# Long-arm industrial robot on a riser

**Who needs it**
- Line builders who put spot-welding and panel-handling cells into car body shops.
- They need a six-axis robot arm that reaches across a whole body side, delivered on its own floor riser and ready to bolt down.

**Performance**
- Payload 125 kg, reach 3,100 mm to the centre of the wrist.
- Wrist moments: 710 N m about each of the fourth and fifth axes, 355 N m about the last.
- Axis speeds from floor to tool: 130, 115, 125, 180, 180 and 260°/s.
- No dead sector around the robot. It must also swing its tool over its own top to a fixture behind.

**Fits into**
- Tool flange to ISO 9409-1, 125 mm pitch circle, M10.
- Floor: eight M24 anchors on a 1,280 mm circle.
- Robot's mounting face 550 to 700 mm above the floor.
- 400 V three-phase through a separate control cabinet, 2.5 kW on average.
- Two air lines at 6 bar, 24 V and 14 signals for the tool, carried up the arm to sockets near the elbow.

**Limits**
- Robot without riser: 1,350 kg at most, for the hall crane.
- Three-shift duty among weld spatter, dust and dripping water.
- Brakes on every axis, and mechanical end stops on the first three.

**Business**
- 400 a year.
- Factory cost €30,000 with riser, without cabinet.
- We are a heavy machine shop with a foundry and sheet-metal work. We have no gear grinder. Large close-fitting bores have to be jig-ground one by one, which is slow.

## Design

## What 125 kg at full stretch asks

Reach sets the arm lengths. The shoulder stands 312 mm ahead of the first axis, the lower arm is 1,075 mm long, and the forearm runs 1,730 mm out and 225 mm above the elbow axis. Leaning 76° forward, this gives 312 + 1,075 × sin 76° + √(1,730² + 225²) = 3,100 mm.

The wrist rating puts the payload's centre 577 mm ahead of the wrist centre: 125 × 9.81 × 0.577 = 710 N m. At full stretch the payload alone then loads the shoulder with 125 × 9.81 × 3.37 = 4,130 N m. With the arm's own weight I estimate about 9,400 N m at the shoulder and 4,440 N m at the elbow.

## Springs beside the shoulder

A bare shoulder drive for 9,400 N m would need twice the motor and reducer of the elbow's. A gas spring is compact but has to be checked and refilled, which three shifts don't welcome. I take steel springs: three nested coils in a can that swings on the turret, pulling a rod pinned 235 mm from the shoulder axis. Upright, the pull passes through the axis and gives no moment. At full lean it gives 23.6 kN × 0.233 m = 5.5 kN m.

The hardest pose is then a lean of about 30° with the forearm level, where the springs give only 12.9 kN × 0.169 m = 2.2 kN m. I estimate that 4,850 N m is left for the drive there, against a reducer rating of 4,900. That margin governs the weight of everything further out.

## Keeping weight out of the forearm

Motors in the wrist would be the simplest drive. Three of 7.4 kg, moved 1.7 m outward, add 22.2 × 9.81 × 1.7 = 370 N m. The shoulder has 50 N m to spare and the elbow 360. So the wrist motors sit at the elbow and drive three nested tubes through the forearm: 60 × 3, 30 × 2.5 and 16 × 2 mm. The outer tube steadies the middle one at mid-span, and that one steadies the inner one in two places.

The forearm is a cored casting in aluminium A356-T6, Ø140 outside. In iron with a 10 mm wall the plain tube would weigh about 30 kg instead of 16, and cost the shoulder some 190 N m. The wall is 18 mm near the root and thins to 12. The elbow's peak of 12 kN m on a section modulus of 187 cm³ gives at most 64 MPa before the notches at the equipment pads; the yield is 165. Beside the first pad I estimate a swing of 45 MPa each way against a fatigue limit of 60, a reserve of 1.33. The wall there must grow until the swing is 60 / 1.5 = 40 MPa.

## An elbow that goes over the top

A parallelogram link would let the elbow motor sit on the turret. It meets a dead centre every 180°, though, and this elbow travels from 79° down to 180° up. So the motor rides on the elbow. At 180° up the whole elbow hangs beside the lower arm, so a forked arm would need a slot wide and deep enough to take it. The lower arm therefore stands on one side only, and the reducers' own main bearings carry it. It is ductile iron, cored out to a 14 mm wall, which serves the crane limit.

## Two motor sizes for six axes

The cost aim favours few variants. Three 30 N m motors drive the main axes and three of 8 N m the wrist. All run to 4,000 rpm with spring-applied brakes.

At 85 % efficiency they give 4,390, 5,120 and 4,870 N m at the first three joints, through 67:1 behind a 108/42 gear pair, 201:1 and 191:1. The reducers are rated 4,000, 4,900 and 4,800 N m. The fourth and fifth joints get 830 N m through 2 × 61:1, and the reducers are rated 800. They hold 710 N m plus about 30 for the hand itself. The last gets 610 N m, with a reducer rated 420, for 355. The fastest motor turns 125/6 × 191 = 3,980 rpm.

## Gears without a gear grinder

Teeth hardened after cutting warp, and we can't grind them true. The six fast gears in the elbow are therefore hobbed last, in already tempered 42CrMo4. At peak torque their flanks see about 600 MPa and bear 750. This also costs less than six bought ground gears. The first axis's pair runs at π × 0.105 m × 62 rev/s = 20 m/s, so that one is bought ground with its reducer. The wrist's mitre gears are bought lapped and set with picked shims. Its three small spur gears are the exception: they are case-hardened after hobbing, and their warp and noise are to be tested.

## Past half a turn, with cables inside

A fixed 40 mm stop block against a 60 mm tongue at 354 mm radius would halt the turret 8° short of half a turn on either side. So the tongue pushes a block that slides 94 mm each way on two bars. The axis works over ±185° and is stopped at 187°. Beyond that a steel tube folds up and has to be renewed.

An outside cable loop would have to follow all that travel among the fixtures. Ours rises through the hollow first reducer, inside a pipe with an 80 mm throat. About 660 mm of it twists: 185° / 0.66 m = 280° per metre. From there it runs under the deck, through the lower arm and round the elbow in a sleeve. No wire enters the forearm.

## Castings, sheet and the riser

At 400 a year, sand patterns pay for themselves on the base, turret, arm, elbow and wrist, and let ribs and cable ways be cast in. Thick places need risers or chills. The iron castings' reducer seats are jig-ground. The forearm's pilots are left as milled, with 0.09 mm more play. The motor covers are 2 mm sheet, laser-cut and folded, so they need no press tools.

The riser is welded: a rolled drum of Ø1,066 × 15 between 40 mm plates, with four ribs under the robot's feet. It stands 625 mm high. Only the top plate is faced after welding.

## Building and servicing it

The base, first reducer and turret go together first, then the lower arm. The balancer is closed in a press, which also measures its pull at the stroke of a 30° lean, and hung in its trunnions. An M16 jack screw in its floor holds the springs' pull while the crank pin is fitted or drawn. The elbow follows with its gears and forearm, then the tubes. The wrist is built and shimmed on a bench and goes on as one unit, its three splines engaging one after another. The wrist motors go on only after that, because each wheel is turned through its motor's opening to find its spline. Seven grease rooms each have a nipple and an outlet plug.

## Check against the brief

- **Payload and wrist moments:** the wrist moments are met on the drives' torque ratings. The payload isn't shown yet, as the shoulder has only 1 % in hand and the elbow 7.5 %, on estimated weights. A balancer 3 % weak would use that up, so each one has its pull measured. So would 50 / 6 = 8 kg more iron in the elbow, and the shoulder's load must be worked out again once the elbow's web and the forearm's wall have grown, and with it the least pull to accept. The offsets that give 710 and 355 N m can't both be used in full: 577 mm ahead with 289 mm aside makes 1,226 N × 0.645 m = 791 N m when tilted, so the load diagram keeps the payload's centre within 577 mm of the wrist centre in every direction, and within 289 mm of the last axis. With 289 mm aside, that leaves √(577² − 289²) = 499 mm ahead. The tilting moments on the reducers' main bearings are still to be checked against their ratings.
- **Reach:** met, 3,100 mm.
- **Speeds:** met by motor speed, 3,980 of 4,000 rpm; cycle times to be tested. Lifting the full load at 115°/s takes 4,850 × 2.01 / 0.85 = 11.5 kW from a 5.5 kW motor, so its torque curve must be checked for that.
- **Full circle and over the top:** met, ±185° and 180° up at the elbow.
- **Tool flange, anchors, mounting height:** met; M10 on 125 mm, eight 28 mm holes for M24 on 1,280 mm, and 625 mm within 550 to 700.
- **Robot mass:** met by estimate, 1,190 kg of 1,350; to be weighed.
- **Supply of 400 V and 2.5 kW:** voltage met, average draw to be tested.
- **Tool services:** met; two 12 × 8 mm hoses, 24 V and 14 signals end on the wrist motors' cover.
- **Brakes and stops:** fitted. On the first axis I estimate that tube, block and brake take 8.2 kJ and the robot brings 7.8, so the folding tube's energy is to be tested. What the 10 mm pads of the other two must take at full speed is still to be worked out.
- **Three shifts:** not met yet, and still to be tested. In the elbow casting's blends I estimate a stress swing of about 120 MPa at the hardest turret starts, close to the iron's fatigue limit of 124. A casting that holds up the forearm and its load needs the usual reserve of about 1.5, so before release its web and blends must grow until the swing is down to 124 / 1.5 = 83 MPa; each kilogram this adds takes about 9.81 × (1.075 × sin 30° + 0.1) = 6 N m of the shoulder's 50. The thickest cables twist by 280° per metre and should bear about 295; the two 12 mm air hoses twist with them and have no such figure yet. The balancer's springs go from 300 to 730 MPa over the full stroke; their fatigue life must be calculated before release.
- **Spatter, dust, water:** lip seals, gaskets and covers are in place; to be tested.
- **Cost:** not costed. Bought parts, castings and fourteen jig-ground bores must be priced against the €30,000. Two motor sizes, hobbed gears, folded covers and the springs serve it.

I accept small shrinkage voids in the balancer's head, the two motor adapters and the bearing plate, where they lie clear of threads and seals. In the head they must also keep out of the spring seats and the wall around them, which hold back 23.6 kN; its drawing demands this and an ultrasonic check of each head, at some cost in inspection time. The model still shows the elbow's web and blends and the forearm's wall as they were before growing. Repeatability has no target yet and should be measured on the first arm.

design.py (build123d, millimetres) builds the pieces and their assembly, and ends with product, the parts list, where each made piece names the folder of its shop programs. Its other words: bodies: what moves as one, the first standing still; joins: how the copies of a body hold; joints: a tree, each at 0 in the pose drawn; stops: copies that meet at the end of a range; loops: pins that close a linkage; couples: gears, screws, belts and cables; followers: pushed along until they touch; springs: their two ends; order: each copy with the way it comes from, and how far; show: about six seconds of the product at work; stands: false if it is held, hung or bolted down; mounted: what a wall, door or bench holds; pushed: stays until it is moved on; yearly: how many are made in a year; spec: the ratings, loads, sizes and flows of such a product; drives: what moves each axis; tools: tool points with their payload; harnesses: wires and cables with their ends, holds and runs, cut to length. Part 1 of 5:

FILE: design.py
"""Six-axis long-arm robot, 125 kg payload and 3100 reach, on a welded pedestal. It faces -y."""
import math
from functools import cache
from typing import NamedTuple

from build123d import *


# ======================================================================================================
# Kinds of feature. A way is "+x" to "-z"; a level is measured along that axis, a spot in the other two.
# ======================================================================================================
class Holes(NamedTuple):
    """Like holes in a face that looks along way. kind: drill, ream, pin (reamed to its floor) or tap;
    head: a counterbore (across, deep); flat: a flat-bottomed drill, where the wall has no room for a point."""
    name: str
    way: str
    level: float
    spots: list
    d: float
    depth: float
    kind: str = "drill"
    head: tuple = ()
    flat: bool = False


class Seat(NamedTuple):
    """A bored seat from its mouth at level down to floor; opening is the hole that the floor already has."""
    name: str
    way: str
    level: float
    floor: float
    d: float
    opening: float = 0
    at: tuple = (0, 0)
    lead: float = 0.5
    island: bool = False  # something stands inside the opening
    ground: bool = False
    slope: float = 45  # of the lead-in, against the axis


class Land(NamedTuple):
    """A round machined face; a spigot that high stands inside it."""
    name: str
    way: str
    level: float
    d: float
    opening: float = 0
    at: tuple = (0, 0)
    spigot: float = 0


class Pad(NamedTuple):
    """A machined face within a box (u0, u1, v0, v1)."""
    name: str
    way: str
    level: float
    box: tuple


class Turned(NamedTuple):
    """Steps (diameter, up to z) or tapers (diameter, diameter, up to z) from z = 0, outside and inside."""
    outside: list
    inside: list = ()


class Teeth(NamedTuple):
    module: float
    count: int
    start: float = 0
    end: float = 0


class Reducer(NamedTuple):
    """A cycloidal reducer; z = 0 is the mounting face of its case, and the carrier's output face looks up."""
    case: list
    carrier: tuple
    bore: float
    case_holes: Holes
    bolts: Holes
    dowel: tuple  # diameter, length, depth in the casting
    dowel_angles: tuple = (0, 150)  # on the bolt circles of case and carrier
    ports: list = ()  # tapped holes for grease and covers


class Motor(NamedTuple):
    """A servomotor; z = 0 is its flange face, and the shaft points up."""
    frame: float
    corner: float
    stator: float
    brake: float
    encoder: float
    pilot: float
    circle: float
    screw: int
    flange: float
    shaft: float
    shaft_end: float
    key: float
    end_screw: int
    plug: float
    seal: tuple  # bore of the O-ring, and level of the face that holds it


class Clip(NamedTuple):
    """A cable clip whose stud is screwed into a face; its eye stands that far out, and looks along the cable."""
    way: str
    level: float
    at: tuple
    along: tuple
    bore: float
    out: float


class Stop(NamedTuple):
    """A stop pad whose face lies at that angle about its joint, from +y toward +z, and looks onward (side 1) or back."""
    x: float
    radius: float
    angle: float
    side: int
    length: float = 60
    skew: float = 0  # of the face against the radius


def pilot(*sizes, **more):
    """An H7 seat for a spigot. It is too large for the boring tool and is jig-ground"""
    return Seat(*sizes, ground=True, **more)


def grease_port(way, level, at, depth=12):
    return Holes("grease port", way, level, [at], 10, depth, "tap")


def grease_way(port, depth):
    """A port, and the way drilled on from it into the grease room."""
    return [port, port._replace(d=8, depth=depth, kind="drill")]


def dowel_spot(reducer, part, at=(0, 0)):
    holes, angle = (reducer.case_holes, reducer.dowel_angles[0]) if part == "case" else (reducer.bolts, reducer.dowel_angles[1])
    return polar(math.hypot(*holes.spots[0]), [angle], at)[0]


def dowel_hole(reducer, part, way, level, at=(0, 0)):
    """The hole in a casting for the dowel that clocks a reducer's case or carrier."""
    d, _, depth = reducer.dowel
    return Holes(f"{part} dowel", way, level, [dowel_spot(reducer, part, at)], d, depth, "ream")


def stop_seat(stop):
    """The place of a stop pad's back; z looks the way that the pad does, and y along it."""
    return Rot(X=stop.angle) * Pos(stop.x, stop.radius, 0) * Rot(stop.skew, 90 - 90 * stop.side, 0) * Pos(0, 0, -STOP_THICKNESS)


def seat_edge(stop, behind=0):
    """The (y, z) of the inner and the outer end of a stop pad's seat."""
    return [tuple((stop_seat(stop) * Pos(0, end * stop.length / 2, -behind)).position)[1:] for end in (-1, 1)]


def clip_holes(clips):
    return [Holes("cable clip", clip.way, clip.level, [clip.at], 6, 10, "tap") for clip in clips.values()]


def polar(radius, angles, at=(0, 0)):
    return [(at[0] + radius * math.cos(math.radians(a)), at[1] + radius * math.sin(math.radians(a))) for a in angles]


def circle_of(count, d, start=0.0, at=(0, 0)):
    return polar(d / 2, [start + 360 * k / count for k in range(count)], at)


def posts(d, spread, count=3):
    """That many bolts through each of a carrier's three posts."""
    return polar(d / 2, [post + (k - (count - 1) / 2) * spread for post in (90, 210, 330) for k in range(count)])


def quartered(*spots):
    return [(su * u, sv * v) for su, sv in ((1, 1), (-1, 1), (-1, -1), (1, -1)) for u, v in spots]


def halved(*corners):
    """An outline from its upper half."""
    return [*corners, *[(u, -v, *r) for u, v, *r in reversed(corners)]]


def rounded(box, radius):
    """The outline of a box (u0, u1, v0, v1) with round corners."""
    u0, u1, v0, v1 = box
    return [(u0, v0, radius), (u1, v0, radius), (u1, v1, radius), (u0, v1, radius)]


def grooved(d, play, middle):
    """The steps of a spigot up to the far side of its O-ring groove."""
    return [(d - play, middle - GROOVE_WIDTH / 2), (d - 2 * GROOVE_DEPTH, middle + GROOVE_WIDTH / 2)]


def tip(teeth):
    return teeth.module * (teeth.count + 2)


def splined(axis):
    """The steps of a shaft's splined end: a nose that finds the socket, teeth with a lead, and the hob's run-out."""
    teeth, (nose, neck) = SPLINE[axis], SPLINE_NOSE[axis]
    return [(nose, neck, teeth.start), (neck, tip(teeth), teeth.start + 2), (tip(teeth), teeth.end), (neck, SOCKET_DEPTH)]


# ======================================================================================================
# Sizes
# ======================================================================================================
PITCH = {4: 0.7, 5: 0.8, 6: 1, 8: 1.25, 10: 1.5, 12: 1.75, 16: 2, 20: 2.5}
CLEAR = {4: 4.5, 5: 5.5, 6: 6.6, 8: 9, 10: 11, 12: 13.5, 16: 17.5, 20: 24}
HEAD = {4: 7, 5: 8.5, 6: 10, 8: 13, 10: 16, 12: 18, 16: 24, 20: 30}  # ISO 4762
EDGE = 0.5  # chamfer on turned edges; the castings' small fillets and the gears' root radii are left out
PILOT_PLAY, RUN_PLAY, PRESS_FIT, BOND_GAP = 0.04, 0.06, 0.04, 0.03
BEARING_FIT, HOUSING_FIT = 0.01, 0.02  # ISO 286 k5 on shafts; H7 (+) where an outer ring slides in, N7 (-) where it is pressed
BACKLASH = 0.06  # of the module, on each gear
SPLINE_PLAY = 0.08  # between the flanks
SHEET, BRACKET = 2, 5  # covers; clamp brackets
CLINCH = {4: (5.4, 7.9, 2), 6: (8.7, 11, 4)}  # self-clinching nuts: hole, body, height
PAD_D, J2_PAD, J3_PAD = 30, 5, 26  # rubber pads between the covers and their motors
CORD, GROOVE_DEPTH, GROOVE_WIDTH = 3, 2.4, 4  # O-rings
SEAL_LEAD = {"lead": 1.3, "slope": 30}  # 2.3 long; the mouth is 1.4 wider than an O-ring that stands in its groove

# Axes
SHOULDER_AHEAD, SHOULDER_HEIGHT = 312, 670
LOWER_ARM, ELBOW_OFFSET, FOREARM, HAND = 1075, 225, 1730, 215
J2_AT = (-SHOULDER_AHEAD, SHOULDER_HEIGHT)
J3_AT = (0, -ELBOW_OFFSET)

# The controller's limits, and the hard stops that lie OVERRUN degrees beyond them
J1_RANGE, J2_RANGE, J3_RANGE, OVERRUN = [-185, 185], [-60, 76], [-79, 180], 2
J1_ENDS, J2_ENDS, J3_ENDS = ((low - OVERRUN, high + OVERRUN) for low, high in (J1_RANGE, J2_RANGE, J3_RANGE))
STOP_WIDTH, STOP_THICKNESS = 30, 10
STOP_TAPS = Holes("stop pad", "+z", 0, [(0, -11), (0, 11)], 5, 13, "tap")
STOP_HOLES = Holes("stop pad", "+z", STOP_THICKNESS, STOP_TAPS.spots, CLEAR[5], STOP_THICKNESS + 1, head=(10, 5))
# J2: a dog on the lower arm, with a pad on each side, swings between two lugs of the turret
J2_LUGS, J2_LUG_R, J2_LUG_X, J2_STOP_AT = (-52, 113), 252, 72, (56, 217)
J2_STOPS = [Stop(*J2_STOP_AT, lug - end, side) for lug, end, side in zip(J2_LUGS, J2_ENDS, (-1, 1))]
# J3: going down, a dog under the elbow's ring meets a pad on the arm's hub; going up and over, the block on its side meets a pad on the waist
J3_DOG, J3_DOG_R, J3_DOG_X, J3_BLOCK_AT = 264, 228, 172, (-115, 248)
J3_BLOCK_ANGLE = math.degrees(math.atan2(*J3_BLOCK_AT[::-1]))
J3_STOPS = [Stop(164, J3_DOG_R - 20, J3_DOG - J3_ENDS[0], -1, 40),
            Stop(160, math.hypot(*J3_BLOCK_AT), J3_BLOCK_ANGLE - J3_ENDS[1], 1, skew=90 - J3_BLOCK_ANGLE)]

# Pedestal
PEDESTAL_HEIGHT, PLATE = 625, 40
FLOOR_D, FLOOR_BORE, NOTCH = 1400, 700, 22
DRUM_D, DRUM_WALL, TOP_D = 1066, 15, 1050
DRUM_HEIGHT = PEDESTAL_HEIGHT - 2 * PLATE
RIB_WIDTH, RIB_SNIPE = 160, 25  # four ribs under the robot's feet
RIB_START = DRUM_D / 2 - DRUM_WALL - RIB_WIDTH - 0.1
ANCHOR_HOLES = Holes("anchor holes", "+z", PLATE, circle_of(8, 1280), 28, PLATE + 1)
FOOT_BOLTS = quartered((230, 270), (270, 230))
FOOT_DOWELS = [(-205, -305), (205, -305)]
FOOT_DOWEL, FOOT_DOWEL_FIT, FOOT_DOWEL_DEPTH = 20, 0.02, 26  # m6 in reamed holes
TOP_STOCK, TOP_ISLAND = 5, 470  # faced off after welding, but for an island under the base
TOP_DRAINS = Holes("drains", "-z", 0, circle_of(6, 380), 8, PLATE + TOP_STOCK + 1)  # under the base
TOP_HOLES = [Holes("foot bolts", "+z", PLATE, FOOT_BOLTS, 20, PLATE + 5, "tap"),
             Holes("foot dowels", "+z", PLATE, FOOT_DOWELS, FOOT_DOWEL, PLATE + 1, "ream")]

# Motors
MOTOR_SPIGOT = 5
LARGE = Motor(frame=174, corner=116, stator=160, brake=200, encoder=232, pilot=114.3, circle=200, screw=12, flange=18,
              shaft=32, shaft_end=55, key=10, end_screw=8, plug=46, seal=(120, 0))
SMALL = Motor(frame=100, corner=67, stator=125, brake=160, encoder=186, pilot=95, circle=115, screw=8, flange=12,
              shaft=19, shaft_end=46, key=6, end_screw=6, plug=21, seal=(84, MOTOR_SPIGOT))  # IEC 60072 flange FF115
SHAFT_SHOULDER, SOCKET_SPREAD, SOCKET_LENGTH = 8, 22, 40

# Reducers. Grease goes in at one end of each and leaves at the other
MAIN_DOWEL, WRIST_DOWEL = (10, 20, 12), (6, 16, 10)
# A pilot centres each case and carrier, so the dowel that clocks it is a diamond pin, pressed in with its lands along the bolt circle
DIAMOND_LAND, DIAMOND_WAIST, DIAMOND_FIT = 0.2, 0.7, 0.02  # land and width across the relief, of the diameter; p6 on the shank
J1_OUTLET = grease_port("-x", -227, (0, 10))
J1_RV = Reducer([(380, -25, 0), (454, 0, 77)], (356, -23, 87), 121,
                Holes("J1 case", "+z", 77, circle_of(16, 418, 11.25), 12, 78, head=(20, 37)),
                Holes("J1 carrier", "-z", -23, posts(316, 20), 16, 111, head=(26, 25)),
                MAIN_DOWEL, (0, 30), grease_way(J1_OUTLET, 50))
J2_RV = Reducer([(284, -58, 0), (340, 0, 33)], (256, -56, 51), 54,
                Holes("J2 case", "+z", 33, circle_of(16, 312), 12, 34, head=(20, 13)),
                Holes("J2 carrier", "-z", -56, posts(204, 18, 4), 16, 108, head=(26, 22)), MAIN_DOWEL, (11.25, 150))
J3_RV = Reducer([(228, -33, 0), (274, 0, 43), (240, 43, 68)], (214, -31, 77), 54,
                Holes("J3 case", "-z", 0, circle_of(12, 250, 15), 12, 26, "tap"),
                Holes("J3 carrier", "-z", -31, posts(170, 22, 4), 16, 109, head=(26, 23)), MAIN_DOWEL)
J4_INLET, J4_OUTLET = grease_port("-x", -92, (0, 36), 13), grease_port("-y", -104, (0, 10))
J4_RV = Reducer([(172, -17, 0), (208, 0, 20), (184, 20, 57)], (160, -15, 66), 59,
                Holes("J4 case", "-z", 0, circle_of(12, 192, 15), 8, 13, "tap"),
                Holes("J4 carrier", "-z", -15, posts(108, 24), 10, 82, head=(17, 16)),
                WRIST_DOWEL, ports=[J4_INLET, *grease_way(J4_OUTLET, 25)])
CAP_TAPS = Holes("cap screws", "-z", -24, circle_of(6, 191, 30), 5, 10, "tap")
J5_RV = Reducer([(210, -24, 0), (172, 0, 24)], (156, -22, 36), 45,
                Holes("J5 case", "-z", -24, circle_of(12, 191, 15), 8, 25),
                Holes("J5 carrier", "-z", -22, posts(120, 18, 4), 8, 59, head=(14, 9)), WRIST_DOWEL, ports=[CAP_TAPS])
J6_INLET = grease_port("-x", -88, (0, 10))
J6_RV = Reducer([(136, -22, 0), (200, 0, 20)], (124, -20, 30), 25,
                Holes("J6 case", "+z", 20, quartered(*polar(90, (35, 55))), 8, 21, head=(14, 8.5)),
                Holes("J6 carrier", "-z", -20, posts(92, 24), 8, 51, head=(14, 12)), WRIST_DOWEL, (45, 150), grease_way(J6_INLET, 27))
J6_FLATS = 176
J1_FACE, J2_FACE, J3_FACE, J4_FACE, J5_FACE, J6_FACE = 217, 33, 165, 275, -92, -160  # mounting faces of the cases
J1_OUT, J2_OUT, J3_OUT = J1_FACE + J1_RV.carrier[2], J2_FACE + J2_RV.carrier[2], J3_FACE + J3_RV.carrier[2]
J4_OUT, J5_OUT = J4_FACE - J4_RV.carrier[2], J5_FACE + J5_RV.carrier[2]
RATIO = {"J1": 67, "J2": 201, "J3": 191, "J4": 61, "J5": 61, "J6": 81}

# Base, about the middle of its underside
FOOT_X, FOOT_Y, FOOT_TOP, FOOT_CLIP, FOOT_RELIEF, DATUM = 300, 343, 38, 28, 8, 3
SOLE = (184, 186)  # inner corner of each foot
CONE_R, NECK_R, NECK_Z, BASE_WALL = 298, 227, 167, 16
BOX_TOP, SIDE_BOX, REAR_BOX_X, REAR_BOX_Y = 173, 105, 258, 430
PANEL_Y = REAR_BOX_Y + SHEET
# The connector box is screwed flat on the tunnel's milled rim. Inside the screws, a rebate holds a frame of closed-cell NBR sponge,
# squeezed by a third, so the box's flanges and open corners lie outside the seal. Frames are (x0, x1, z0, z1)
REBATE, MOUTH = (-246, 246, 26, 155), (-236, 236, 36, 145)
REBATE_R, MOUTH_R, REBATE_DEPTH, BOX_GASKET = 12, 3, 2, 3
RIM_TAPS = Holes("rim screws", "+y", REAR_BOX_Y, [(x, z) for z in (18, 163) for x in (-225, -75, 75, 225)], 5, 12, "tap")
SPOTFACE = 8
BOX_SCREWS = [(396, 71), (396, 131)]
HATCH_SCREWS = [(y, z) for y in (-92, 92) for z in (58, 152)]  # service hatch
EARTH_AT, EARTH_BOSS_Y, EARTH_WASHER, EARTH_NUT, EARTH_TAG = (-205, 45), 366, 0.7, 5.2, 1
TUNNEL_FLOOR = 22
BASE_CLIPS = {"base": Clip("+z", TUNNEL_FLOOR, (0, 228), (0, -1, 0), 40, 34)}
TONGUE_HALF, TONGUE_HEAD, TONGUE_TIP, TONGUE_Z = 30, 354, 362, (250, 262)  # the tongue of the J1 stop's dog
# To stop J1 beyond half a turn, the tongue pushes a block along two bars, in a trough on the cable tunnel, until it meets a crush tube.
# The tube's polyurethane bushes take a bump at jog speed. In an overrun it folds at 67 kN over 81, which takes 7 kJ with the block's
# friction; the brake adds 1.2, and at full speed and reach the robot brings 7.8. It stands by 201 degrees, and the tube is renewed
STOP_BLOCK, STOP_BLOCK_Y, STOP_BLOCK_Z = 40, (320, 390), (178, 268)
STOP_BARS, STOP_BAR_D, STOP_WASHER = [(343, 226), (370, 196)], 25, 5
STOP_BAR_LENGTH = 2 * REAR_BOX_X - 3  # their end screws draw the bars tight, so that both lugs share the blow
CRUSH_D, CRUSH_WALL, CRUSH_LENGTH, CRUSH_PAD, CRUSH_BUSH = 40, 2.5, 110, 4, 10
STOP_TRAVEL = round(TONGUE_TIP * math.sin(math.radians(J1_ENDS[1] - 180)) + TONGUE_HALF + STOP_BLOCK / 2)
CRUSH_X = STOP_TRAVEL + STOP_BLOCK / 2 + CRUSH_PAD
STOP_LUG_X, TROUGH_Y, TROUGH_TOP, GUSSET = CRUSH_X + CRUSH_LENGTH + CRUSH_PAD, (307, 409), 245, 10
STOP_BAR_TAPS = [Holes("end screw", way, z, [(0, 0)], 12, 24, "tap") for way, z in (("-z", 0), ("+z", STOP_BAR_LENGTH))]
STOP_BLOCK_HOLES = Holes("stop bars", "+x", STOP_BLOCK / 2, STOP_BARS, STOP_BAR_D + 0.25, STOP_BLOCK + 1)
BASE_CUTS = [
    *[Pad("foot", "-z", 0, (*sorted((x, math.copysign(FOOT_X + DATUM, x))), *sorted((y, math.copysign(FOOT_Y + DATUM, y)))))
      for x, y in quartered(SOLE)],
    Holes("dowel holes", "-z", 0, FOOT_DOWELS, FOOT_DOWEL, FOOT_TOP + 1, "ream"),
    Land("reducer face", "+z", J1_FACE, 2 * NECK_R, 374),
    pilot("reducer pilot", "+z", J1_FACE, 180, 380, 380, lead=1),
    Holes("case screws", "+z", J1_FACE, J1_RV.case_holes.spots, 12, 23, "tap"),
    dowel_hole(J1_RV, "case", "+z", J1_FACE),
    Holes("spotfaces", "+z", FOOT_TOP, FOOT_BOLTS + FOOT_DOWELS, 0, 0, head=(40, SPOTFACE)),
    *[Pad("box seat", way, x, (360, REAR_BOX_Y, FOOT_RELIEF, BOX_TOP)) for way, x in (("+x", REAR_BOX_X), ("-x", -REAR_BOX_X))],
    *[Pad("rim", "+y", REAR_BOX_Y, box) for box in (
        (-REAR_BOX_X, REAR_BOX_X, FOOT_RELIEF, MOUTH[2]), (-REAR_BOX_X, REAR_BOX_X, MOUTH[3], BOX_TOP),
        (-REAR_BOX_X, MOUTH[0], *MOUTH[2:]), (MOUTH[1], REAR_BOX_X, *MOUTH[2:]))]]
BASE_HOLES = [
    Holes("foot bolts", "-z", 0, FOOT_BOLTS, CLEAR[20], FOOT_TOP + 1),
    Holes("earth stud", "+y", EARTH_BOSS_Y, [EARTH_AT], 6, 14, "tap"),
    Holes("box screws", "+x", REAR_BOX_X, BOX_SCREWS, 6, 20, "tap"),
    Holes("box screws", "-x", -REAR_BOX_X, BOX_SCREWS, 6, 20, "tap"),
    Holes("hatch screws", "-x", -FOOT_X, HATCH_SCREWS, 6, 13, "tap"),
    *[Holes("stop bars", way, side * REAR_BOX_X, STOP_BARS, STOP_BAR_D, 28, "ream") for way, side in (("+x", 1), ("-x", -1))],
    RIM_TAPS, Holes("cable clip", "-z", FOOT_RELIEF, [BASE_CLIPS["base"].at], 6, TUNNEL_FLOOR - FOOT_RELIEF + 3, "tap")]
SOCKETS = [(-65, 90), (65, 90)]  # power and encoder sockets on the rear panel
SOCKET_SPANS = (130, 103)  # fixing holes of housing sizes 24B and 16B
BATTERY_AT, AIR_INLETS = (185, 90), [(-152, 82), (-152, 122)]

# Turret, in the base's frame
RING_R, RING_BOTTOM, RING_TOP, STEP_R, DECK_Z, DECK = 255, 296, 352, 229, 364, 18
DOG_INNER, DOG_R, DOG_BOTTOM, DOG_ANGLES = NECK_R + 3, 266, 247, (-122, -115, -64)  # dog of the J1 stop, under the front of the ring
# The crush tube lets 86 kN reach the tongue, which yields at 113; the outer screws then carry 40 kN of the 62 that shear them
DOG_HOLES = Holes("dog screws", "-z", DOG_BOTTOM, polar(243, range(-111, -68, 7)), CLEAR[12], RING_BOTTOM - DOG_BOTTOM + 4, head=(20, 13))
HOUSING_R, HOUSING_LEFT, HOUSING_RIGHT = 180, -55, 63
THROAT_BLEND, FLARE_BLEND = 60, 80  # of the solid upright, under the housing and where its left side widens to the deck
BALANCER_X, TRUNNION, CHEEK, CHEEK_GAP, CHEEK_R = 186, (303, 632), 38, 336, 46
CHEEK_RIGHT, CHEEK_LEFT = BALANCER_X + CHEEK_GAP / 2 + CHEEK, BALANCER_X - CHEEK_GAP / 2 - CHEEK
J1_WHEEL, J1_PINION = Teeth(2.5, 108, 0, 24), Teeth(2.5, 42, 45, 71)
J1_MOTOR_ANGLE, J1_MOTOR_Z, WHEEL_Z, PIPE_BOSS_Z, SLEEVE_BEARING_Z = 149, 396, 318, 384, 347
J1_MOTOR_AT = polar(J1_WHEEL.module * (J1_WHEEL.count + J1_PINION.count) / 2, [J1_MOTOR_ANGLE])[0]
WHEEL_SCREWS, PIPE_SCREWS, ADAPTER_SCREWS = circle_of(6, 142), circle_of(4, 128, 14), circle_of(8, 268, 22.5)
J1_COVER_SCREWS = [(x, y) for y in (-14, 207) for x in (-185, -150)]  # clear of the grease room
DECK_PLAN = [(0, -88), (CHEEK_RIGHT, -88), (CHEEK_RIGHT, 254), (150, 254), (45, 385), (-45, 385), (-278, 250), (-278, 20), (-200, -30)]
CHEEK_SIDE = [(-104, 308), (254, 308), (254, 418), (345, 613), (268, 662), (132, 495, 160), (24, 446), (-104, 400)]
BEAM_SIDE = [(-175, 760), (308, 677), (349, 634), (349, 615), (385, 350), (325, 350), (325, 555), (205, 648),
             (-70, 665), (-100, 500), (-175, 500)]  # arches over the harness
HARNESS_DOWN, HARNESS_UP, GROMMET_D = (0, 292), (290, -32), 56  # holes in the deck
CHEEK_PADS = [(-103, -1, 320, 364), (153, 253, 320, 364), (90, 184, 413, 463), (218, 256, 445, 517)]
# Fork pockets or lifting brackets are screwed to two pads on each side. With J2 and J3 at their lower limits, the robot's
# centre of mass lies between the four
LIFT_RIGHT, LIFT_LEFT, LIFT_LEFT_X, LIFT_BOTTOM, LIFT_Z, LIFT_PITCH, LIFT_HALF = (-52, 203), (-114, 148), -278, 323, 342, 26, 48
WHEEL_ROOM = 280  # leaves the carrier's O-ring a land of 4
TURRET_CUTS = [
    Land("face over the reducer", "-z", RING_BOTTOM, 2 * NECK_R + 16, J1_RV.carrier[0] - 8),
    Pad("dog seat", "-z", RING_BOTTOM, (-146, 122, -RING_R - 2, -194)),
    pilot("carrier seat", "-z", RING_BOTTOM, J1_OUT, J1_RV.carrier[0], WHEEL_ROOM - 8, lead=1),
    Seat("wheel room", "-z", J1_OUT, SLEEVE_BEARING_Z - 6, WHEEL_ROOM, WHEEL_ROOM, lead=0),
    pilot("sleeve bearing", "-z", SLEEVE_BEARING_Z, SLEEVE_BEARING_Z + 16.5, 150 + HOUSING_FIT, 138, lead=1.5),  # the outer ring floats
    Seat("pipe bore", "-z", 366, PIPE_BOSS_Z, 100, 100, **SEAL_LEAD),
    Holes("carrier bolts", "-z", J1_OUT, J1_RV.bolts.spots, 16, 28, "tap"),
    dowel_hole(J1_RV, "carrier", "-z", J1_OUT),
    Land("J1 motor face", "+z", J1_MOTOR_Z, 234, 108, J1_MOTOR_AT),
    pilot("J1 motor pilot", "+z", J1_MOTOR_Z, J1_MOTOR_Z - 16, LARGE.pilot, LARGE.pilot, J1_MOTOR_AT),
    Holes("J1 motor screws", "+z", J1_MOTOR_Z, circle_of(4, LARGE.circle, 45, J1_MOTOR_AT), 12, 20, "tap"),
    Seat("J2 flange seat", "+x", HOUSING_RIGHT, J2_FACE, 342, 278, J2_AT),
    pilot("J2 pilot", "+x", J2_FACE, J2_FACE - 20, 284, 284, J2_AT, 1),
    Holes("J2 case screws", "+x", J2_FACE, circle_of(16, 312, 0, J2_AT), 12, 23, "tap"),
    dowel_hole(J2_RV, "case", "+x", J2_FACE, J2_AT),
    *[Pad("mounting pad", "+x", CHEEK_RIGHT + 5, box) for box in CHEEK_PADS],
    Land("right trunnion face", "+x", CHEEK_RIGHT, 2 * CHEEK_R, 44, TRUNNION),
    Seat("right trunnion bore", "+x", CHEEK_RIGHT, CHEEK_RIGHT - CHEEK, 50, 50, TRUNNION),
    Land("adapter face", "-x", HOUSING_LEFT, 2 * HOUSING_R - 6, 234, J2_AT),
    pilot("adapter pilot", "-x", HOUSING_LEFT, -28, 240, 240, J2_AT, 1),
    Holes("adapter screws", "-x", HOUSING_LEFT, circle_of(8, 268, 22.5, J2_AT), 10, 18, "tap"),
    *[Pad("lifting pad", "-x", LIFT_LEFT_X, (y - LIFT_HALF, y + LIFT_HALF, LIFT_BOTTOM, DECK_Z)) for y in LIFT_LEFT],
    Land("left trunnion face", "-x", CHEEK_LEFT, 2 * CHEEK_R, 44, TRUNNION),
    Seat("left trunnion bore", "-x", CHEEK_LEFT, CHEEK_LEFT + CHEEK, 50, 50, TRUNNION)]
DECK_DRAINS = Holes("drains", "+z", DECK_Z, [(-266, 40), (-262, 235), (-130, 285), (105, 272), (320, 60), (320, 150)], 8, DECK + 1)
J1_INLET = grease_port("+z", DECK_Z, (60, 112), 21)
TRUNNION_SCREWS = [(x, TRUNNION[1]) for x in (CHEEK_LEFT + CHEEK / 2, CHEEK_RIGHT - CHEEK / 2)]
TURRET_CLIPS = {"leg": Clip("-y", 325, (0, 460), (0, 0, -1), 40, 33), "rear deck": Clip("+z", DECK_Z, (-225, 243), (-0.6, -0.8, 0), 20, 22),
                "front deck": Clip("+z", DECK_Z - 2, (-245, -80), (0.2, -1, 0), 15, 14),
                "guide": Clip("-x", CHEEK_LEFT, (-20, 720), (0, 0, 1), 60, 42),  # the harness fills 43 % of it, and turns in it
                "under deck": Clip("-z", DECK_Z - DECK, (215, 200), (1, -1, 0), 38, 92)}
TURRET_HOLES = [
    Holes("cover screws", "+z", DECK_Z, J1_COVER_SCREWS, 6, 11, "tap"),
    *[Holes("lifting pads", way, x, [(y + k * LIFT_PITCH, LIFT_Z) for y in pads for k in (-1, 0, 1)], 12, 20, "tap")
      for way, x, pads in (("+x", CHEEK_RIGHT + 5, LIFT_RIGHT), ("-x", LIFT_LEFT_X, LIFT_LEFT))],
    Holes("equipment pad", "+x", CHEEK_RIGHT + 5, [(112, 438), (162, 438)], 12, 20, "tap"),
    Holes("trunnion set screws", "+y", TRUNNION[0] + CHEEK_R, TRUNNION_SCREWS, 10, 25, "tap"),
    Holes("dog screws", "-z", RING_BOTTOM, DOG_HOLES.spots, 12, 28, "tap"),
    J1_INLET, *clip_holes(TURRET_CLIPS)]

# Balancer: z runs from the trunnions toward the rod eye
CRANK = 235
TRUNNION_SPAN = math.dist(TRUNNION, J2_AT)
BALANCER_TILT = math.degrees(math.asin((J2_AT[1] - TRUNNION[1]) / TRUNNION_SPAN))
CRANK_AT = polar(CRANK, [-BALANCER_TILT])[0]
EYE_Z = TRUNNION_SPAN - CRANK
CAN_R, CAN_WALL, CAN_REAR, CAN_FRONT, CAN_FLANGE = 145, 10, -172, 275, 12
HEAD_FLATS, HEAD_R, HEAD_FRONT, SPRING_SEAT, BOSS_END = 300, 168, 324, 309, 163
CAN_BORE_R, CAN_PILOT = CAN_R - CAN_WALL, 282
CAN_SCREWS = quartered(*polar(157, (35, 55)))
ROD_D, ROD_LENGTH, ROD_THREAD, ROD_PITCH = 45, 369, 30, 2
# The piston's nut and the eye are tightened to 300 N m (59 kN, against a pull of 23.6) on wedge-locking washers, while a spanner holds
# the rod by two flats. These stay outside the wiper, and stand clear of the head while the press has the piston down
ROD_FLATS, ROD_FLAT_LENGTH, ROD_TAIL, ROD_NOSE, LOCK_WASHER, ROD_NUT = 41, 14, 60, 42, (31.4, 47, 5.8), (53.1, 25.6)
GUIDE_Z, GUIDE_END, GUIDE_D, GUIDE_LENGTH, WIPER = 160, 258, 55, 40, 7  # two self-lubricating bushes and a wiper
GUIDE_BORE = ROD_D + 0.06  # pressing a bush in closes it by 0.03
EYE_R, EYE_WIDTH, EYE_SHANK, EYE_LENGTH = 50, 50, 54, 96
# Three nested springs pull 10 kN with the arm upright and 23.6 kN at full lean, which takes 5.5 kN m off J2. With the payload at its
# furthest they leave the drive 4850 N m at most. Over the full stroke their shear stress goes from 300 to 730 MPa, and their coils
# keep the gaps of EN 13906-1.
OUTER_SPRING, INNER_SPRING, CORE_SPRING = (260, 22, 6.4, 175), (206, 18, 7.9, 160), (160, 14, 9.7, 145)  # outside, wire, active coils, preload
SPRING_PLAY, SPRING_STEP = 6, 8  # play on the steps that centre them, as hot-coiled springs vary by 3, and the steps' height
OUTER_STEP, INNER_STEP, CORE_STEP = (outside - 2 * wire - SPRING_PLAY for outside, wire, *_ in (OUTER_SPRING, INNER_SPRING, CORE_SPRING))
ROD_SHOULDER, PISTON_RIM, PISTON_HUB, NUT_RECESS = EYE_Z - EYE_LENGTH - LOCK_WASHER[2] - ROD_LENGTH, 12, 62, 36
NUT_SEAT = ROD_SHOULDER - PISTON_HUB + NUT_RECESS
# Turned in against the rod's end, the jack screw takes the springs' pull while the crank pin is fitted or drawn; it is locked 9 clear of it
CAN_FLOOR, JACK_LENGTH = 12, 45
JACK_TAP = Holes("jack screw", "-z", CAN_REAR, [(0, 0)], 16, CAN_FLOOR + 4, "tap")
PISTON_Z = ROD_SHOULDER - PISTON_HUB + PISTON_RIM  # seat of the outer spring
OUTER_SEATS, INNER_SEATS = (PISTON_Z, SPRING_SEAT), (PISTON_Z + SPRING_STEP, SPRING_SEAT)  # on the piston and in the head
CORE_SEATS = (PISTON_Z + 2 * SPRING_STEP, SPRING_SEAT - SPRING_STEP)
CAN_CUTS = [
    Land("flange face", "+z", CAN_FRONT, 2 * HEAD_R, CAN_PILOT - 0.2, spigot=4),
    Holes("flange screws", "+z", CAN_FRONT, CAN_SCREWS, CLEAR[10], CAN_FLANGE + 1),
    *[cut for way, s in (("+x", 1), ("-x", -1)) for cut in (Pad("trunnion boss", way, s * BOSS_END, (-42, 42, -42, 42)),
                                                           Seat("bush seat", way, s * BOSS_END, s * (BOSS_END - 24), 46 - PRESS_FIT))]]
HEAD_CUTS = [
    Land("flange face", "-z", CAN_FRONT, 2 * HEAD_R, 2 * CAN_BORE_R),
    Seat("can pilot", "-z", CAN_FRONT, CAN_FRONT + 5, CAN_PILOT, 2 * CAN_BORE_R, island=True),
    Holes("flange screws", "-z", CAN_FRONT, CAN_SCREWS, 10, 21, "tap"),
    Land("guide boss", "-z", GUIDE_Z, 90, 49),
    Seat("guide seat", "-z", GUIDE_Z, GUIDE_END, GUIDE_D, GUIDE_D)]
HEAD_EYEBOLT = Holes("lifting eye", "+y", HEAD_FLATS / 2 + 3, [(-22, 300)], 10, 23, "tap")

# Lower arm, about J2
HUB_R, TOP_HUB_R, ARM_WALL = 180, 157, 14
ARM_INNER, ARM_WAIST, TOP_HUB_INNER, ARM_OUTER = 76, 176, 236, 310
TOP_HUB_BLEND = 25  # the upper hub is solid from the carrier's seat to its rim, and runs into the arm's back on this radius
POCKET_R, POCKET_FLOOR, TOP_POCKET_R, TOP_POCKET_FLOOR = 164, 184, 147, 289
ARM_SIDE = [(-HUB_R, 0), (150, 99), (68, 270), (68, 660), (154, 1043), (-TOP_HUB_R, LOWER_ARM), (-177, 770), (-HUB_R, 310)]
RIDGE = [(ARM_WAIST, -HUB_R, 310), (ARM_WAIST, -177, 770)]  # the front falls away to both sides of the parting line
ARM_FACETS = [[(ARM_INNER, -HUB_R, 20), *RIDGE], [(263, -HUB_R, 120), *RIDGE[::-1]],
              [RIDGE[1], (ARM_OUTER, -175, 770), (ARM_OUTER, -TOP_HUB_R - 1, LOWER_ARM - 15)]]
ARM_FRONT = [(ARM_INNER, -200), (ARM_OUTER, -200), (ARM_OUTER, 1250), (ARM_WAIST, 1250), (ARM_WAIST, 770), (ARM_INNER, 300, 300)]
ARM_ROOM_SIDE = [(-166, 60), (130, 105), (54, 266), (54, 662), (128, 990), (-147, 990), (-162, 770)]
ARM_ROOM_FRONT = [(128, 0), (170, 0), (170, 100), (223, 100), (296, 250), (296, 905), (190, 872), (190, 768), (90, 298), (90, 150), (128, 150)]
FORK = (131, 158, 214, 243)  # faces of the two lugs that hold the crank pin
SPACER_D, SPACER_LENGTH, EYE_BEARING = 50, 45, (40, 80, 28)
# The spacers pass through the lugs, so that the pin's screw clamps them on the bearing's inner ring and doesn't bend the fork
PIN_STACK = [BALANCER_X + side * (EYE_BEARING[2] / 2 + SPACER_LENGTH) for side in (-1, 1)]
ARM_BOSSES = [(-155, 871), (-155, 759), (43, 759), (-155, 319), (-155, 215)]
HOSE_IN, HOSE_IN_WAY = (ARM_OUTER, -52, 372), (-0.62, -0.14, 0.77)
HOSE_OUT, HOSE_OUT_WAY = (ARM_OUTER, -62, 742), (0.56, -0.1, 0.82)
BRACKET_X = ARM_OUTER + 6
LOWER_BRACKET_SCREWS, UPPER_BRACKET_SCREWS = [(-42, 241), (-4, 241)], [(-102, 845), (-64, 845)]
ARM_CUTS = [
    Land("hub face", "-x", ARM_INNER, 2 * HUB_R, J2_RV.carrier[0] - 8),
    pilot("J2 carrier seat", "-x", ARM_INNER, J2_OUT, J2_RV.carrier[0], 150, lead=1),
    Holes("J2 carrier bolts", "-x", J2_OUT, J2_RV.bolts.spots, 16, 28, "tap"),
    dowel_hole(J2_RV, "carrier", "-x", J2_OUT),
    pilot("J3 carrier seat", "-x", TOP_HUB_INNER, J3_OUT, J3_RV.carrier[0], 110, (0, LOWER_ARM), 1),
    Holes("J3 carrier bolts", "-x", J3_OUT, [(y, z + LOWER_ARM) for y, z in J3_RV.bolts.spots], 16, 28, "tap"),
    dowel_hole(J3_RV, "carrier", "-x", J3_OUT, (0, LOWER_ARM)),
    Land("inner lug", "-x", FORK[0], 76, 34, CRANK_AT),
    Seat("spacer bores", "-x", FORK[0], FORK[3], SPACER_D, SPACER_D, CRANK_AT)]
J2_OUTLET, J3_OUTLET = grease_port("-z", -HUB_R, (96, 0)), grease_port("+y", 160, (256, LOWER_ARM + 42))
RIM_BOSSES = [(224, (-163, -10)), (260, (157, -64))]  # in the lower hub's pocket: top, and place
ARM_HOLES = [
    *grease_way(J2_OUTLET, 76), *grease_way(J3_OUTLET, 86),
    *[Holes("rim boss", "+x", top, [at], 8, 14, "tap") for top, at in RIM_BOSSES],
    Holes("equipment bosses", "+x", BRACKET_X, ARM_BOSSES, 10, 10, "tap"),
    Holes("bracket screws", "+x", BRACKET_X, LOWER_BRACKET_SCREWS + UPPER_BRACKET_SCREWS, 6, 13, "tap")]

# Elbow housing and forearm, about the point of the forearm's axis over J3
BARREL_R, BARREL_FRONT, BARREL_REAR, GEAR_ROOM_R, WRIST_MOTOR_Y = 135, -255, -160, 110, -126
ELBOW_RING_R, ELBOW_RING_X, J3_MOTOR_X, J2_MOTOR_X = 160, 125, 51, -95
J3_PILOT = J3_RV.case[0][0]
WRIST_WHEEL = {"J4": Teeth(2, 52), "J5": Teeth(2, 52), "J6": Teeth(2, 41)}
WRIST_PINION = {"J4": Teeth(2, 26), "J5": Teeth(2, 26), "J6": Teeth(2, 37)}
WRIST_MOTOR_ANGLE = {"J4": 135, "J5": 45, "J6": 270}
WRIST_MOTOR_AT = {axis: polar(wheel.module * (wheel.count + WRIST_PINION[axis].count) / 2, [WRIST_MOTOR_ANGLE[axis]])[0]
                  for axis, wheel in WRIST_WHEEL.items()}
PINION_WAY = tip(WRIST_PINION["J6"]) + 2  # the J6 pinion goes in with its motor
PLATE_D, PLATE_SEAT, PLATE_SPIGOT, PLATE_SCREWS = 226, 15, 6, circle_of(3, 200, 90)  # the bearing plate also centres the forearm
WHEEL_Y, WHEEL_WIDTH = {"J4": -200, "J5": -182, "J6": -164}, 14  # rear faces of the stacked wheels
# The root screws come from behind, between the motors, and take 20 of thread in the forearm. They are tightened to 60 N m (38 kN);
# in T6 the thread strips at 73 kN, and J3's peak torque puts 14 kN on each of the four at the top
FOREARM_SCREWS = polar(122.5, (3, 15, 72, 84, 96, 108, 165, 190, 215, 237, 303, 350))  # clear of the rib's blend
ROOT_SCREW_SUNK = 15
WEB_Y, WEB_SCREWS = -130, [at for at in FOREARM_SCREWS if at[0] > 60]
WEB_RIB_X, WEB_BLEND, WEB_RELIEF = 104, 50, 19  # the web's rib, the radius into rib and foot, and cored ways to the screws
ELBOW_PADS, ELBOW_PAD_Z = (-243, -175), 143
SHELF_AT, SHELF_TILT, SHELF_SCREWS = (148, -338, -10), -14, [(94, 22), (104, 40)]
WRIST_COVER_SCREWS, WRIST_COVER_SIDE_SCREW = [(-170, 3), (-170, -80)], (-149, 72)

ELBOW_CLIPS = {"apron": Clip("-y", -180, (-92, -180), (-1, 0, 0), 38, 92), "motor wall": Clip("+y", BARREL_REAR, (-140, -66), (0.35, 0, 1), 16, 46)}
USER_Y, USER_PORTS = 70, [(-195, -60), (-160, -60), (-178, -95)]  # two air outlets and the tool socket
BUFFER, BUFFER_TAP = Pos(-92, -221, -311) * Rot(X=135), Holes("buffer", "+z", 0, [(0, 0)], 8, 14, "tap")
J3_COVER_SCREWS, J3_COVER_Y = [(-8, -343), (20, -343)], 115
APRON_BOSSES, APRON_BOSS_R = [(-30, -139), (42, -139)], 11
ELBOW_CUTS = [
    Land("forearm face", "-y", BARREL_FRONT, 2 * ELBOW_PAD_Z + 20, 2 * GEAR_ROOM_R),
    pilot("bearing plate seat", "-y", BARREL_FRONT, BARREL_FRONT + PLATE_SEAT, PLATE_D, 174, **SEAL_LEAD),
    Holes("plate screws", "-y", BARREL_FRONT + PLATE_SEAT, PLATE_SCREWS, 8, 16, "tap"),
    Seat("J6 wheel bearing", "-y", BARREL_REAR, BARREL_REAR + 13.5, 42 + HOUSING_FIT, 34),  # the stack of wheels floats by 0.5
    Holes("forearm screws", "-y", BARREL_FRONT, FOREARM_SCREWS, CLEAR[10], 92),
    Holes("forearm screw heads", "+y", BARREL_REAR, [at for at in FOREARM_SCREWS if at not in WEB_SCREWS], 0, 0, head=(17, ROOT_SCREW_SUNK)),
    Holes("screw heads in the web", "+y", WEB_Y, WEB_SCREWS, 0, 0, head=(17, WEB_Y - BARREL_REAR + ROOT_SCREW_SUNK)),
    *[cut for axis, (x, z) in WRIST_MOTOR_AT.items() for cut in (
        Pad(f"{axis} motor face", "+y", WRIST_MOTOR_Y, (x - 50, x + 50, z - 50, z + 50)),
        Seat(f"{axis} motor pilot", "+y", WRIST_MOTOR_Y, WRIST_MOTOR_Y - MOTOR_SPIGOT - 0.1, SMALL.pilot, 60, (x, z)))],
    Seat("J6 pinion way", "+y", WRIST_MOTOR_Y - MOTOR_SPIGOT, BARREL_REAR - 14, PINION_WAY, PINION_WAY, WRIST_MOTOR_AT["J6"], 0),
    Holes("motor screws", "+y", WRIST_MOTOR_Y, [s for at in WRIST_MOTOR_AT.values() for s in circle_of(4, SMALL.circle, 45, at)], 8, 11, "tap"),
    Land("reducer face", "+x", J3_FACE, 2 * ELBOW_RING_R, J3_PILOT - 6, J3_AT),
    pilot("reducer pilot", "+x", J3_FACE, ELBOW_RING_X, J3_PILOT, J3_PILOT, J3_AT, 1),
    Holes("case screws", "+x", J3_FACE, [(y, z - ELBOW_OFFSET) for y, z in J3_RV.case_holes.spots], CLEAR[12], 44),
    dowel_hole(J3_RV, "case", "+x", J3_FACE, J3_AT),
    Land("adapter face", "-x", ELBOW_RING_X, 270, J3_PILOT - 6, J3_AT)]
TUBE_R, TUBE_WALL, ROOT_R, ROOT_Y, TIP_R = 70, 12, 138, -283, 109
# The forearm is solution-treated and aged to T6 (yield 165 MPa, fatigue limit 60), and its wall is thicker from the root to beyond
# the second pad. Beside the first pad, J3's peak torque then gives 75 MPa, and a swing of 45 each way
ROOT_WALL, WALL_TAPER = 18, (-650, -1100)
FOREARM_END = J4_FACE - FOREARM
TIP_FLANGE, TIP_NECK_R, J4_WASHER = 25, 87, 4
TIP_BACK = Land("washer face", "+y", FOREARM_END + TIP_FLANGE, 2 * TIP_R, 2 * TIP_NECK_R)
TUBE_GUIDE = Seat("tube guide", "-y", FOREARM_END + 74, FOREARM_END + 84, 62, 62, lead=0)  # holds the drive tubes up while the wrist is off
FOREARM_PADS, FOREARM_PAD_Z = (-443, -614, -1230), 81
MILLED_PLAY = 0.09  # aluminium is not ground, so the forearm's pilots are left as milled
FOREARM_CUTS = [
    Land("root face", "+y", BARREL_FRONT, 2 * ROOT_R, 170),
    Seat("root pilot", "+y", BARREL_FRONT, BARREL_FRONT - PLATE_SPIGOT - 1, PLATE_D + MILLED_PLAY, 170),
    Holes("root screws", "+y", BARREL_FRONT, FOREARM_SCREWS, 10, 22.5, "tap", flat=True),
    Land("wrist face", "-y", FOREARM_END, 2 * TIP_R, 154),
    Seat("reducer pilot", "-y", FOREARM_END, FOREARM_END + 19, 172 + MILLED_PLAY, 154, lead=1),
    TUBE_GUIDE,
    Holes("case screws", "-y", FOREARM_END, J4_RV.case_holes.spots, CLEAR[8], TIP_FLANGE + 1),
    dowel_hole(J4_RV, "case", "-y", FOREARM_END)]
FOREARM_HOLES = [Holes("equipment pads", "+z", FOREARM_PAD_Z, [(x, y) for y in FOREARM_PADS for x in (-25, 25)], 8, 12, "tap")]

# Wrist, about its centre
NECK_LEFT, NECK_RIGHT, NOSE_R, DISC_R, DISC_X, COLLAR_FRONT, COLLAR_REAR = -42, 48, 41, 87, -67, 189, 215
CASE_LEFT, CASE_FLOOR, CASE_RIGHT, GASKET, SIDE_COVER = 51, 66, 97, 1, 13
SPUR = Teeth(1.5, 32, 0, 12)  # three like gears under the side cover
IDLER_Y, CROSS_Y, SPUR_X = -SPUR.module * SPUR.count, -2 * SPUR.module * SPUR.count, 79
LARGE_MITRE, SMALL_MITRE = Teeth(2, 28), Teeth(2, 18)  # the small ones carry 6.1 N m at rated torque, 700 MPa on the flanks
MITRE_SEAT, MITRE_PIN, SHAFT_END, PIN_D = 30, 24, 14, 4  # a small gear's back, its cross pin and its shaft's end from the apex
# Each of the six mitre gears has a shim of its own, picked from 0.2 to 0.8 in steps of 0.05: the fitter gauges the seat from the mating
# axis, sets the gear's marked mounting distance within 0.03, and checks 0.08 to 0.12 of backlash and the contact pattern before anything
# is bonded. One more shim takes up each cross shaft's end float
SHIM = 0.5
SHIMS = {"Large mitre shim": (35, 45), "J6 shaft shim": (20, 28), "Cross shaft shim": (12, 18)}  # DIN 988
J6_SEAT = J6_FACE + SHIM
GEAR_SEAT, GEAR_FLAT = 14, 16  # a large gear's seat, and its flat from the axis
CASE_SIDE = halved((57, 20), (36, 49), (0, 61), (-110, 61), (-148, 43))
COVER_SCREWS = [(49.5, 0), *halved((8, 50), (-48, 52), (-104, 52), (-139, 30))]
QUILL_SCREWS = circle_of(4, 67, 45)
SUPPORT_BEARING, WRIST_SEAL = (40, 47, 12), (40, 52, 5)
SEAL_X = NECK_RIGHT - WRIST_SEAL[2]
SUPPORT_X = SEAL_X - SUPPORT_BEARING[2]
SUPPORT_LIP, SUPPORT_LIP_D = 3, 44  # keeps the cup from the mitre gears
BODY_CUTS = [
    Land("collar face", "+y", COLLAR_REAR, 212, J4_RV.carrier[0] - 8),
    pilot("J4 carrier seat", "+y", COLLAR_REAR, J4_OUT, J4_RV.carrier[0], 66),
    Seat("rear bearing", "+y", J4_OUT, J4_OUT - 17, 72 + HOUSING_FIT, 66),  # the J4 carrier holds this ring, and the front one floats
    Seat("front bearing", "+y", 130, 112, 62 + HOUSING_FIT, 66, lead=1, slope=30),
    Holes("J4 carrier bolts", "+y", J4_OUT, J4_RV.bolts.spots, 10, 18, "tap"),
    dowel_hole(J4_RV, "carrier", "+y", J4_OUT),
    Land("disc face", "-x", DISC_X, 2 * DISC_R, J5_RV.carrier[0] - 8),
    pilot("J5 carrier seat", "-x", DISC_X, J5_OUT, J5_RV.carrier[0], 64),
    Holes("J5 carrier bolts", "-x", J5_OUT, J5_RV.bolts.spots, 8, 13, "tap"),
    dowel_hole(J5_RV, "carrier", "-x", J5_OUT),
    Seat("wrist seal", "+x", NECK_RIGHT, SEAL_X, WRIST_SEAL[1], SUPPORT_BEARING[1] - 6),
    Seat("support bearing", "+x", SEAL_X, SUPPORT_X, SUPPORT_BEARING[1] - HOUSING_FIT, SUPPORT_LIP_D - 6),
    Seat("support lip", "+x", SUPPORT_X, SUPPORT_X - SUPPORT_LIP, SUPPORT_LIP_D, SUPPORT_LIP_D, lead=0)]
TILT_CUTS = [
    Land("J5 reducer face", "-x", J5_FACE, 212, 166),
    pilot("J5 pilot", "-x", J5_FACE, J5_FACE + 24, 172, 172),
    Holes("J5 case screws", "-x", J5_FACE, J5_RV.case_holes.spots, 8, 15, "tap"),
    dowel_hole(J5_RV, "case", "-x", J5_FACE),
    Pad("cover face", "+x", CASE_RIGHT, (-148, 57, -61, 61)),
    *[Seat("quill flange", "+x", CASE_FLOOR + 3, CASE_FLOOR, 80, 34, (y, 0), 0) for y in (0, CROSS_Y)],
    Seat("rear quill", "+x", CASE_FLOOR, CASE_LEFT, 40, 40),
    Seat("front quill", "+x", CASE_FLOOR, MITRE_SEAT, 40, 40, (CROSS_Y, 0)),
    Holes("quill screws", "+x", CASE_FLOOR, [(y + u, v) for y in (0, CROSS_Y) for u, v in QUILL_SCREWS], 5, 9, "tap"),
    Holes("idler stud", "+x", CASE_FLOOR + 3, [(IDLER_Y, 0)], 12, 19, "ream"),
    Holes("cover screws", "+x", CASE_RIGHT, COVER_SCREWS, 5, 11, "tap"),
    Pad("J6 reducer face", "-y", J6_SEAT, (-95, 97, -88, 88)),
    pilot("J6 pilot", "-y", J6_SEAT, J6_FACE + 24, 136, 44),
    Holes("J6 case screws", "-y", J6_SEAT, J6_RV.case_holes.spots, 8, 19, "tap"),
    dowel_hole(J6_RV, "case", "-y", J6_SEAT)]
# J5 is greased from its cap through the reducer into the mitre room, J6 through its reducer and mitres into the spur case
J5_INLET, J5_OUTLET, J6_OUTLET = grease_port("-z", 0, (0, 0), 15), grease_port("-z", -51, (0, 95), 22), grease_port("-z", -61, (82, -25), 22)

PIPE_FLANGE, PIPE_SEALS, PIPE_LENGTH, PIPE_BORE, PIPE_LIP = 8, (24, 190), 206, 88, 6
CABLE_PIPE = Turned([(144, PIPE_FLANGE), *[step for z in PIPE_SEALS for step in grooved(100, RUN_PLAY, z)],
                     (100 - RUN_PLAY, PIPE_LENGTH)], [(91, PIPE_BORE, 1.5), (PIPE_BORE, PIPE_LENGTH - 1.5), (PIPE_BORE, 91, PIPE_LENGTH)])
PIPE_BUSH = Turned([(99, PIPE_LIP), (PIPE_BORE + 0.1, 28)], [(96, 88, 2), (88, 83, 6), (83, 80, 11), (80, 22), (80, 85, 28)])  # a flared mouth for the harness
PIPE_HOLES = Holes("flange screws", "-z", 0, PIPE_SCREWS, CLEAR[6], PIPE_FLANGE + 1)
PIPE_TAPS = Holes("pipe screws", "-z", J1_RV.carrier[1], PIPE_SCREWS, 6, 12, "tap")
PIPE_SEAT = Seat("pipe seat", "-z", J1_RV.carrier[1], 35, 100.1, **SEAL_LEAD)  # in the J1 carrier
PIPE_SEAT_EXIT = PIPE_SEAT._replace(way="+z", level=PIPE_SEAT.floor, floor=PIPE_SEAT.level)  # the upper O-ring passes right through
SLEEVE_D, SLEEVE_FIT, WHEEL_WEB = 120, 0.03, 15  # m5 under the sleeve bearing
CENTRE_WHEEL = Turned([(tip(J1_WHEEL), J1_WHEEL.end)], [(SLEEVE_D + PILOT_PLAY, WHEEL_WEB), (160, J1_WHEEL.end)])
WHEEL_HOLES = Holes("wheel screws", "+z", WHEEL_WEB, WHEEL_SCREWS, CLEAR[8], WHEEL_WEB + 1)
SPACER_HEIGHT = SLEEVE_BEARING_Z - WHEEL_Z - WHEEL_WEB
# The spacer stands on the wheel, inside its screws, and carries the sleeve bearing's inner ring
SLEEVE_SPACER = Turned([(127, SPACER_HEIGHT)], [(SLEEVE_D + 2, SLEEVE_D + 0.2, 2), (SLEEVE_D + 0.2, SPACER_HEIGHT)])
J1_PINION_BLANK = Turned([(56, J1_PINION.start), (tip(J1_PINION), J1_PINION.end)], [(LARGE.shaft, 57), (46, J1_PINION.end)])
J2_ADAPTER = Turned([(236, 20), (292, 40), (240 - PILOT_PLAY, 48)], [(LARGE.pilot, 14), (160, 48)])
J3_ADAPTER = Turned([(224, 54), (280, 72), (268, 74), (J3_PILOT - PILOT_PLAY, 80)], [(LARGE.pilot, 14), (176, 80)])
MOTOR_TAPS = Holes("motor screws", "-z", 0, circle_of(4, LARGE.circle, 45), 12, 20, "tap")
J2_COVER_SCREWS = [(-28, 106), (0, 108), (28, 106)]
J2_ADAPTER_HOLES = [MOTOR_TAPS, Holes("flange screws", "-z", 20, ADAPTER_SCREWS, CLEAR[10], 21),
                    Holes("cover screws", "-z", 0, J2_COVER_SCREWS, 6, 12, "tap")]
J3_ADAPTER_HOLES = [MOTOR_TAPS, Holes("flange screws", "-z", 54, J3_RV.case_holes.spots, CLEAR[12], 21)]
J2_INLET, J3_INLET = grease_port("+x", 146, (0, 30)), grease_port("+x", 112, (0, 40))
J2_WAY, J3_WAY = grease_way(J2_INLET, 68), grease_way(J3_INLET, 26)
BUSH_FLANGE, BUSH_LENGTH, TRUNNION_FLOAT = 3, 25, 0.3
PIN_SHOULDER = 6 + CHEEK + CHEEK_GAP / 2 - BOSS_END - BUSH_FLANGE - TRUNNION_FLOAT  # keeps the can off the cast cheeks
PIN_GROOVE = 44  # the pins slide in, and the set screws stand in this groove
TRUNNION_PIN = Turned([(2 * CHEEK_R, 6), (50 - PILOT_PLAY, 19.5), (PIN_GROOVE, 30.5), (50 - PILOT_PLAY, PIN_SHOULDER),
                       (40 - RUN_PLAY, PIN_SHOULDER + BUSH_LENGTH)])
CRANK_PIN = Turned([(76, 6), (40 - BEARING_FIT, PIN_STACK[1] - PIN_STACK[0] - 3), (40 - BEARING_FIT, 36, PIN_STACK[1] - PIN_STACK[0] + 3)])
CRANK_PIN_TAP = Holes("end screw", "+z", CRANK_PIN.outside[-1][-1], [(0, 0)], 12, 24, "tap")
PIN_WASHER = Turned([(56, 6)], [(CLEAR[12], 6)])
EYE_SPACER = Turned([(SPACER_D + PRESS_FIT, SPACER_LENGTH)], [(40 + RUN_PLAY, SPACER_LENGTH)])
ROD_FRONT = ROD_TAIL + ROD_LENGTH
BALANCER_ROD = Turned([(ROD_THREAD, 32), (27, 38), (32 - RUN_PLAY, ROD_TAIL), (ROD_D - RUN_PLAY, ROD_FRONT),
                       (31, ROD_FRONT + 4), (27, ROD_FRONT + 10), (ROD_THREAD, ROD_FRONT + ROD_NOSE)])
PISTON = Turned([(256, PISTON_RIM), (OUTER_STEP, PISTON_RIM + SPRING_STEP), (INNER_STEP, PISTON_RIM + 2 * SPRING_STEP), (CORE_STEP, 42),
                 (112, PISTON_HUB)], [(72, NUT_RECESS), (32, PISTON_HUB)])
GUIDE_BUSH = Turned([(GUIDE_D + PRESS_FIT, GUIDE_LENGTH)], [(GUIDE_BORE, GUIDE_LENGTH)])
PLATE_SEAL, PLATE_RIM = 14, PLATE_SEAT + PLATE_SPIGOT
BEARING_PLATE = Turned([*grooved(PLATE_D, PILOT_PLAY, PLATE_SEAL), (PLATE_D - PILOT_PLAY, PLATE_RIM), (100, 39)], [(72, 11), (80 + HOUSING_FIT, 39)])
PLATE_HOLES = Holes("plate screws", "-z", 0, [(u, -v) for u, v in PLATE_SCREWS], CLEAR[8], PLATE_RIM + 1, head=(14, 9))
# As the wrist goes on, the splines take up one after another, the innermost first
SOCKET_DEPTH, SPLINE_END = 35, 22
SPLINE = {"J4": Teeth(1.5, 28, 11, SPLINE_END), "J5": Teeth(1.25, 20, 7, SPLINE_END), "J6": Teeth(0.8, 17, 3, SPLINE_END)}
SPLINE_NOSE = {"J4": (35, 38), "J5": (19, 21.5), "J6": (8, 11.4)}  # across its tip, and across the neck
DRIVE_TUBE = {"J4": (60, 3), "J5": (30, 2.5), "J6": (16, 2)}  # outside, wall
TUBE_D = {axis: d - RUN_PLAY * (axis != "J4") for axis, (d, _) in DRIVE_TUBE.items()}  # the inner two are ground, to run in the steadies
WRIST_WHEELS = {
    "J4": Turned([(tip(WRIST_WHEEL["J4"]), WHEEL_WIDTH), (62, 24), (55 + BEARING_FIT, 97)], [(55 - BEARING_FIT, 10), (48, 62), (39, 97)]),
    "J5": Turned([(tip(WRIST_WHEEL["J5"]), WHEEL_WIDTH), (40, 18), (35 + BEARING_FIT, 73)], [(37 - BEARING_FIT, 9), (31, 12), (28.5, 38), (22.5, 73)]),
    "J6": Turned([(25 + BEARING_FIT, 13), (30, 17), (tip(WRIST_WHEEL["J6"]), 31), (24, 35), (20 + BEARING_FIT, 70)], [(17, 35), (12, 70)])}
WHEEL_START = {"J4": 0, "J5": 0, "J6": 17}
PINION_END = {axis: WRIST_MOTOR_Y - SHAFT_SHOULDER - y + WHEEL_WIDTH + 1 for axis, y in WHEEL_Y.items()}
WRIST_PINIONS = {axis: Turned([(34, end - WHEEL_WIDTH - 2), (tip(WRIST_PINION[axis]), end)], [(SMALL.shaft, end)]) for axis, end in PINION_END.items()}
COLLAR, SPIGOT, END_FLOAT, WELD_BEVEL = 12, 15, 0.8, 1.5
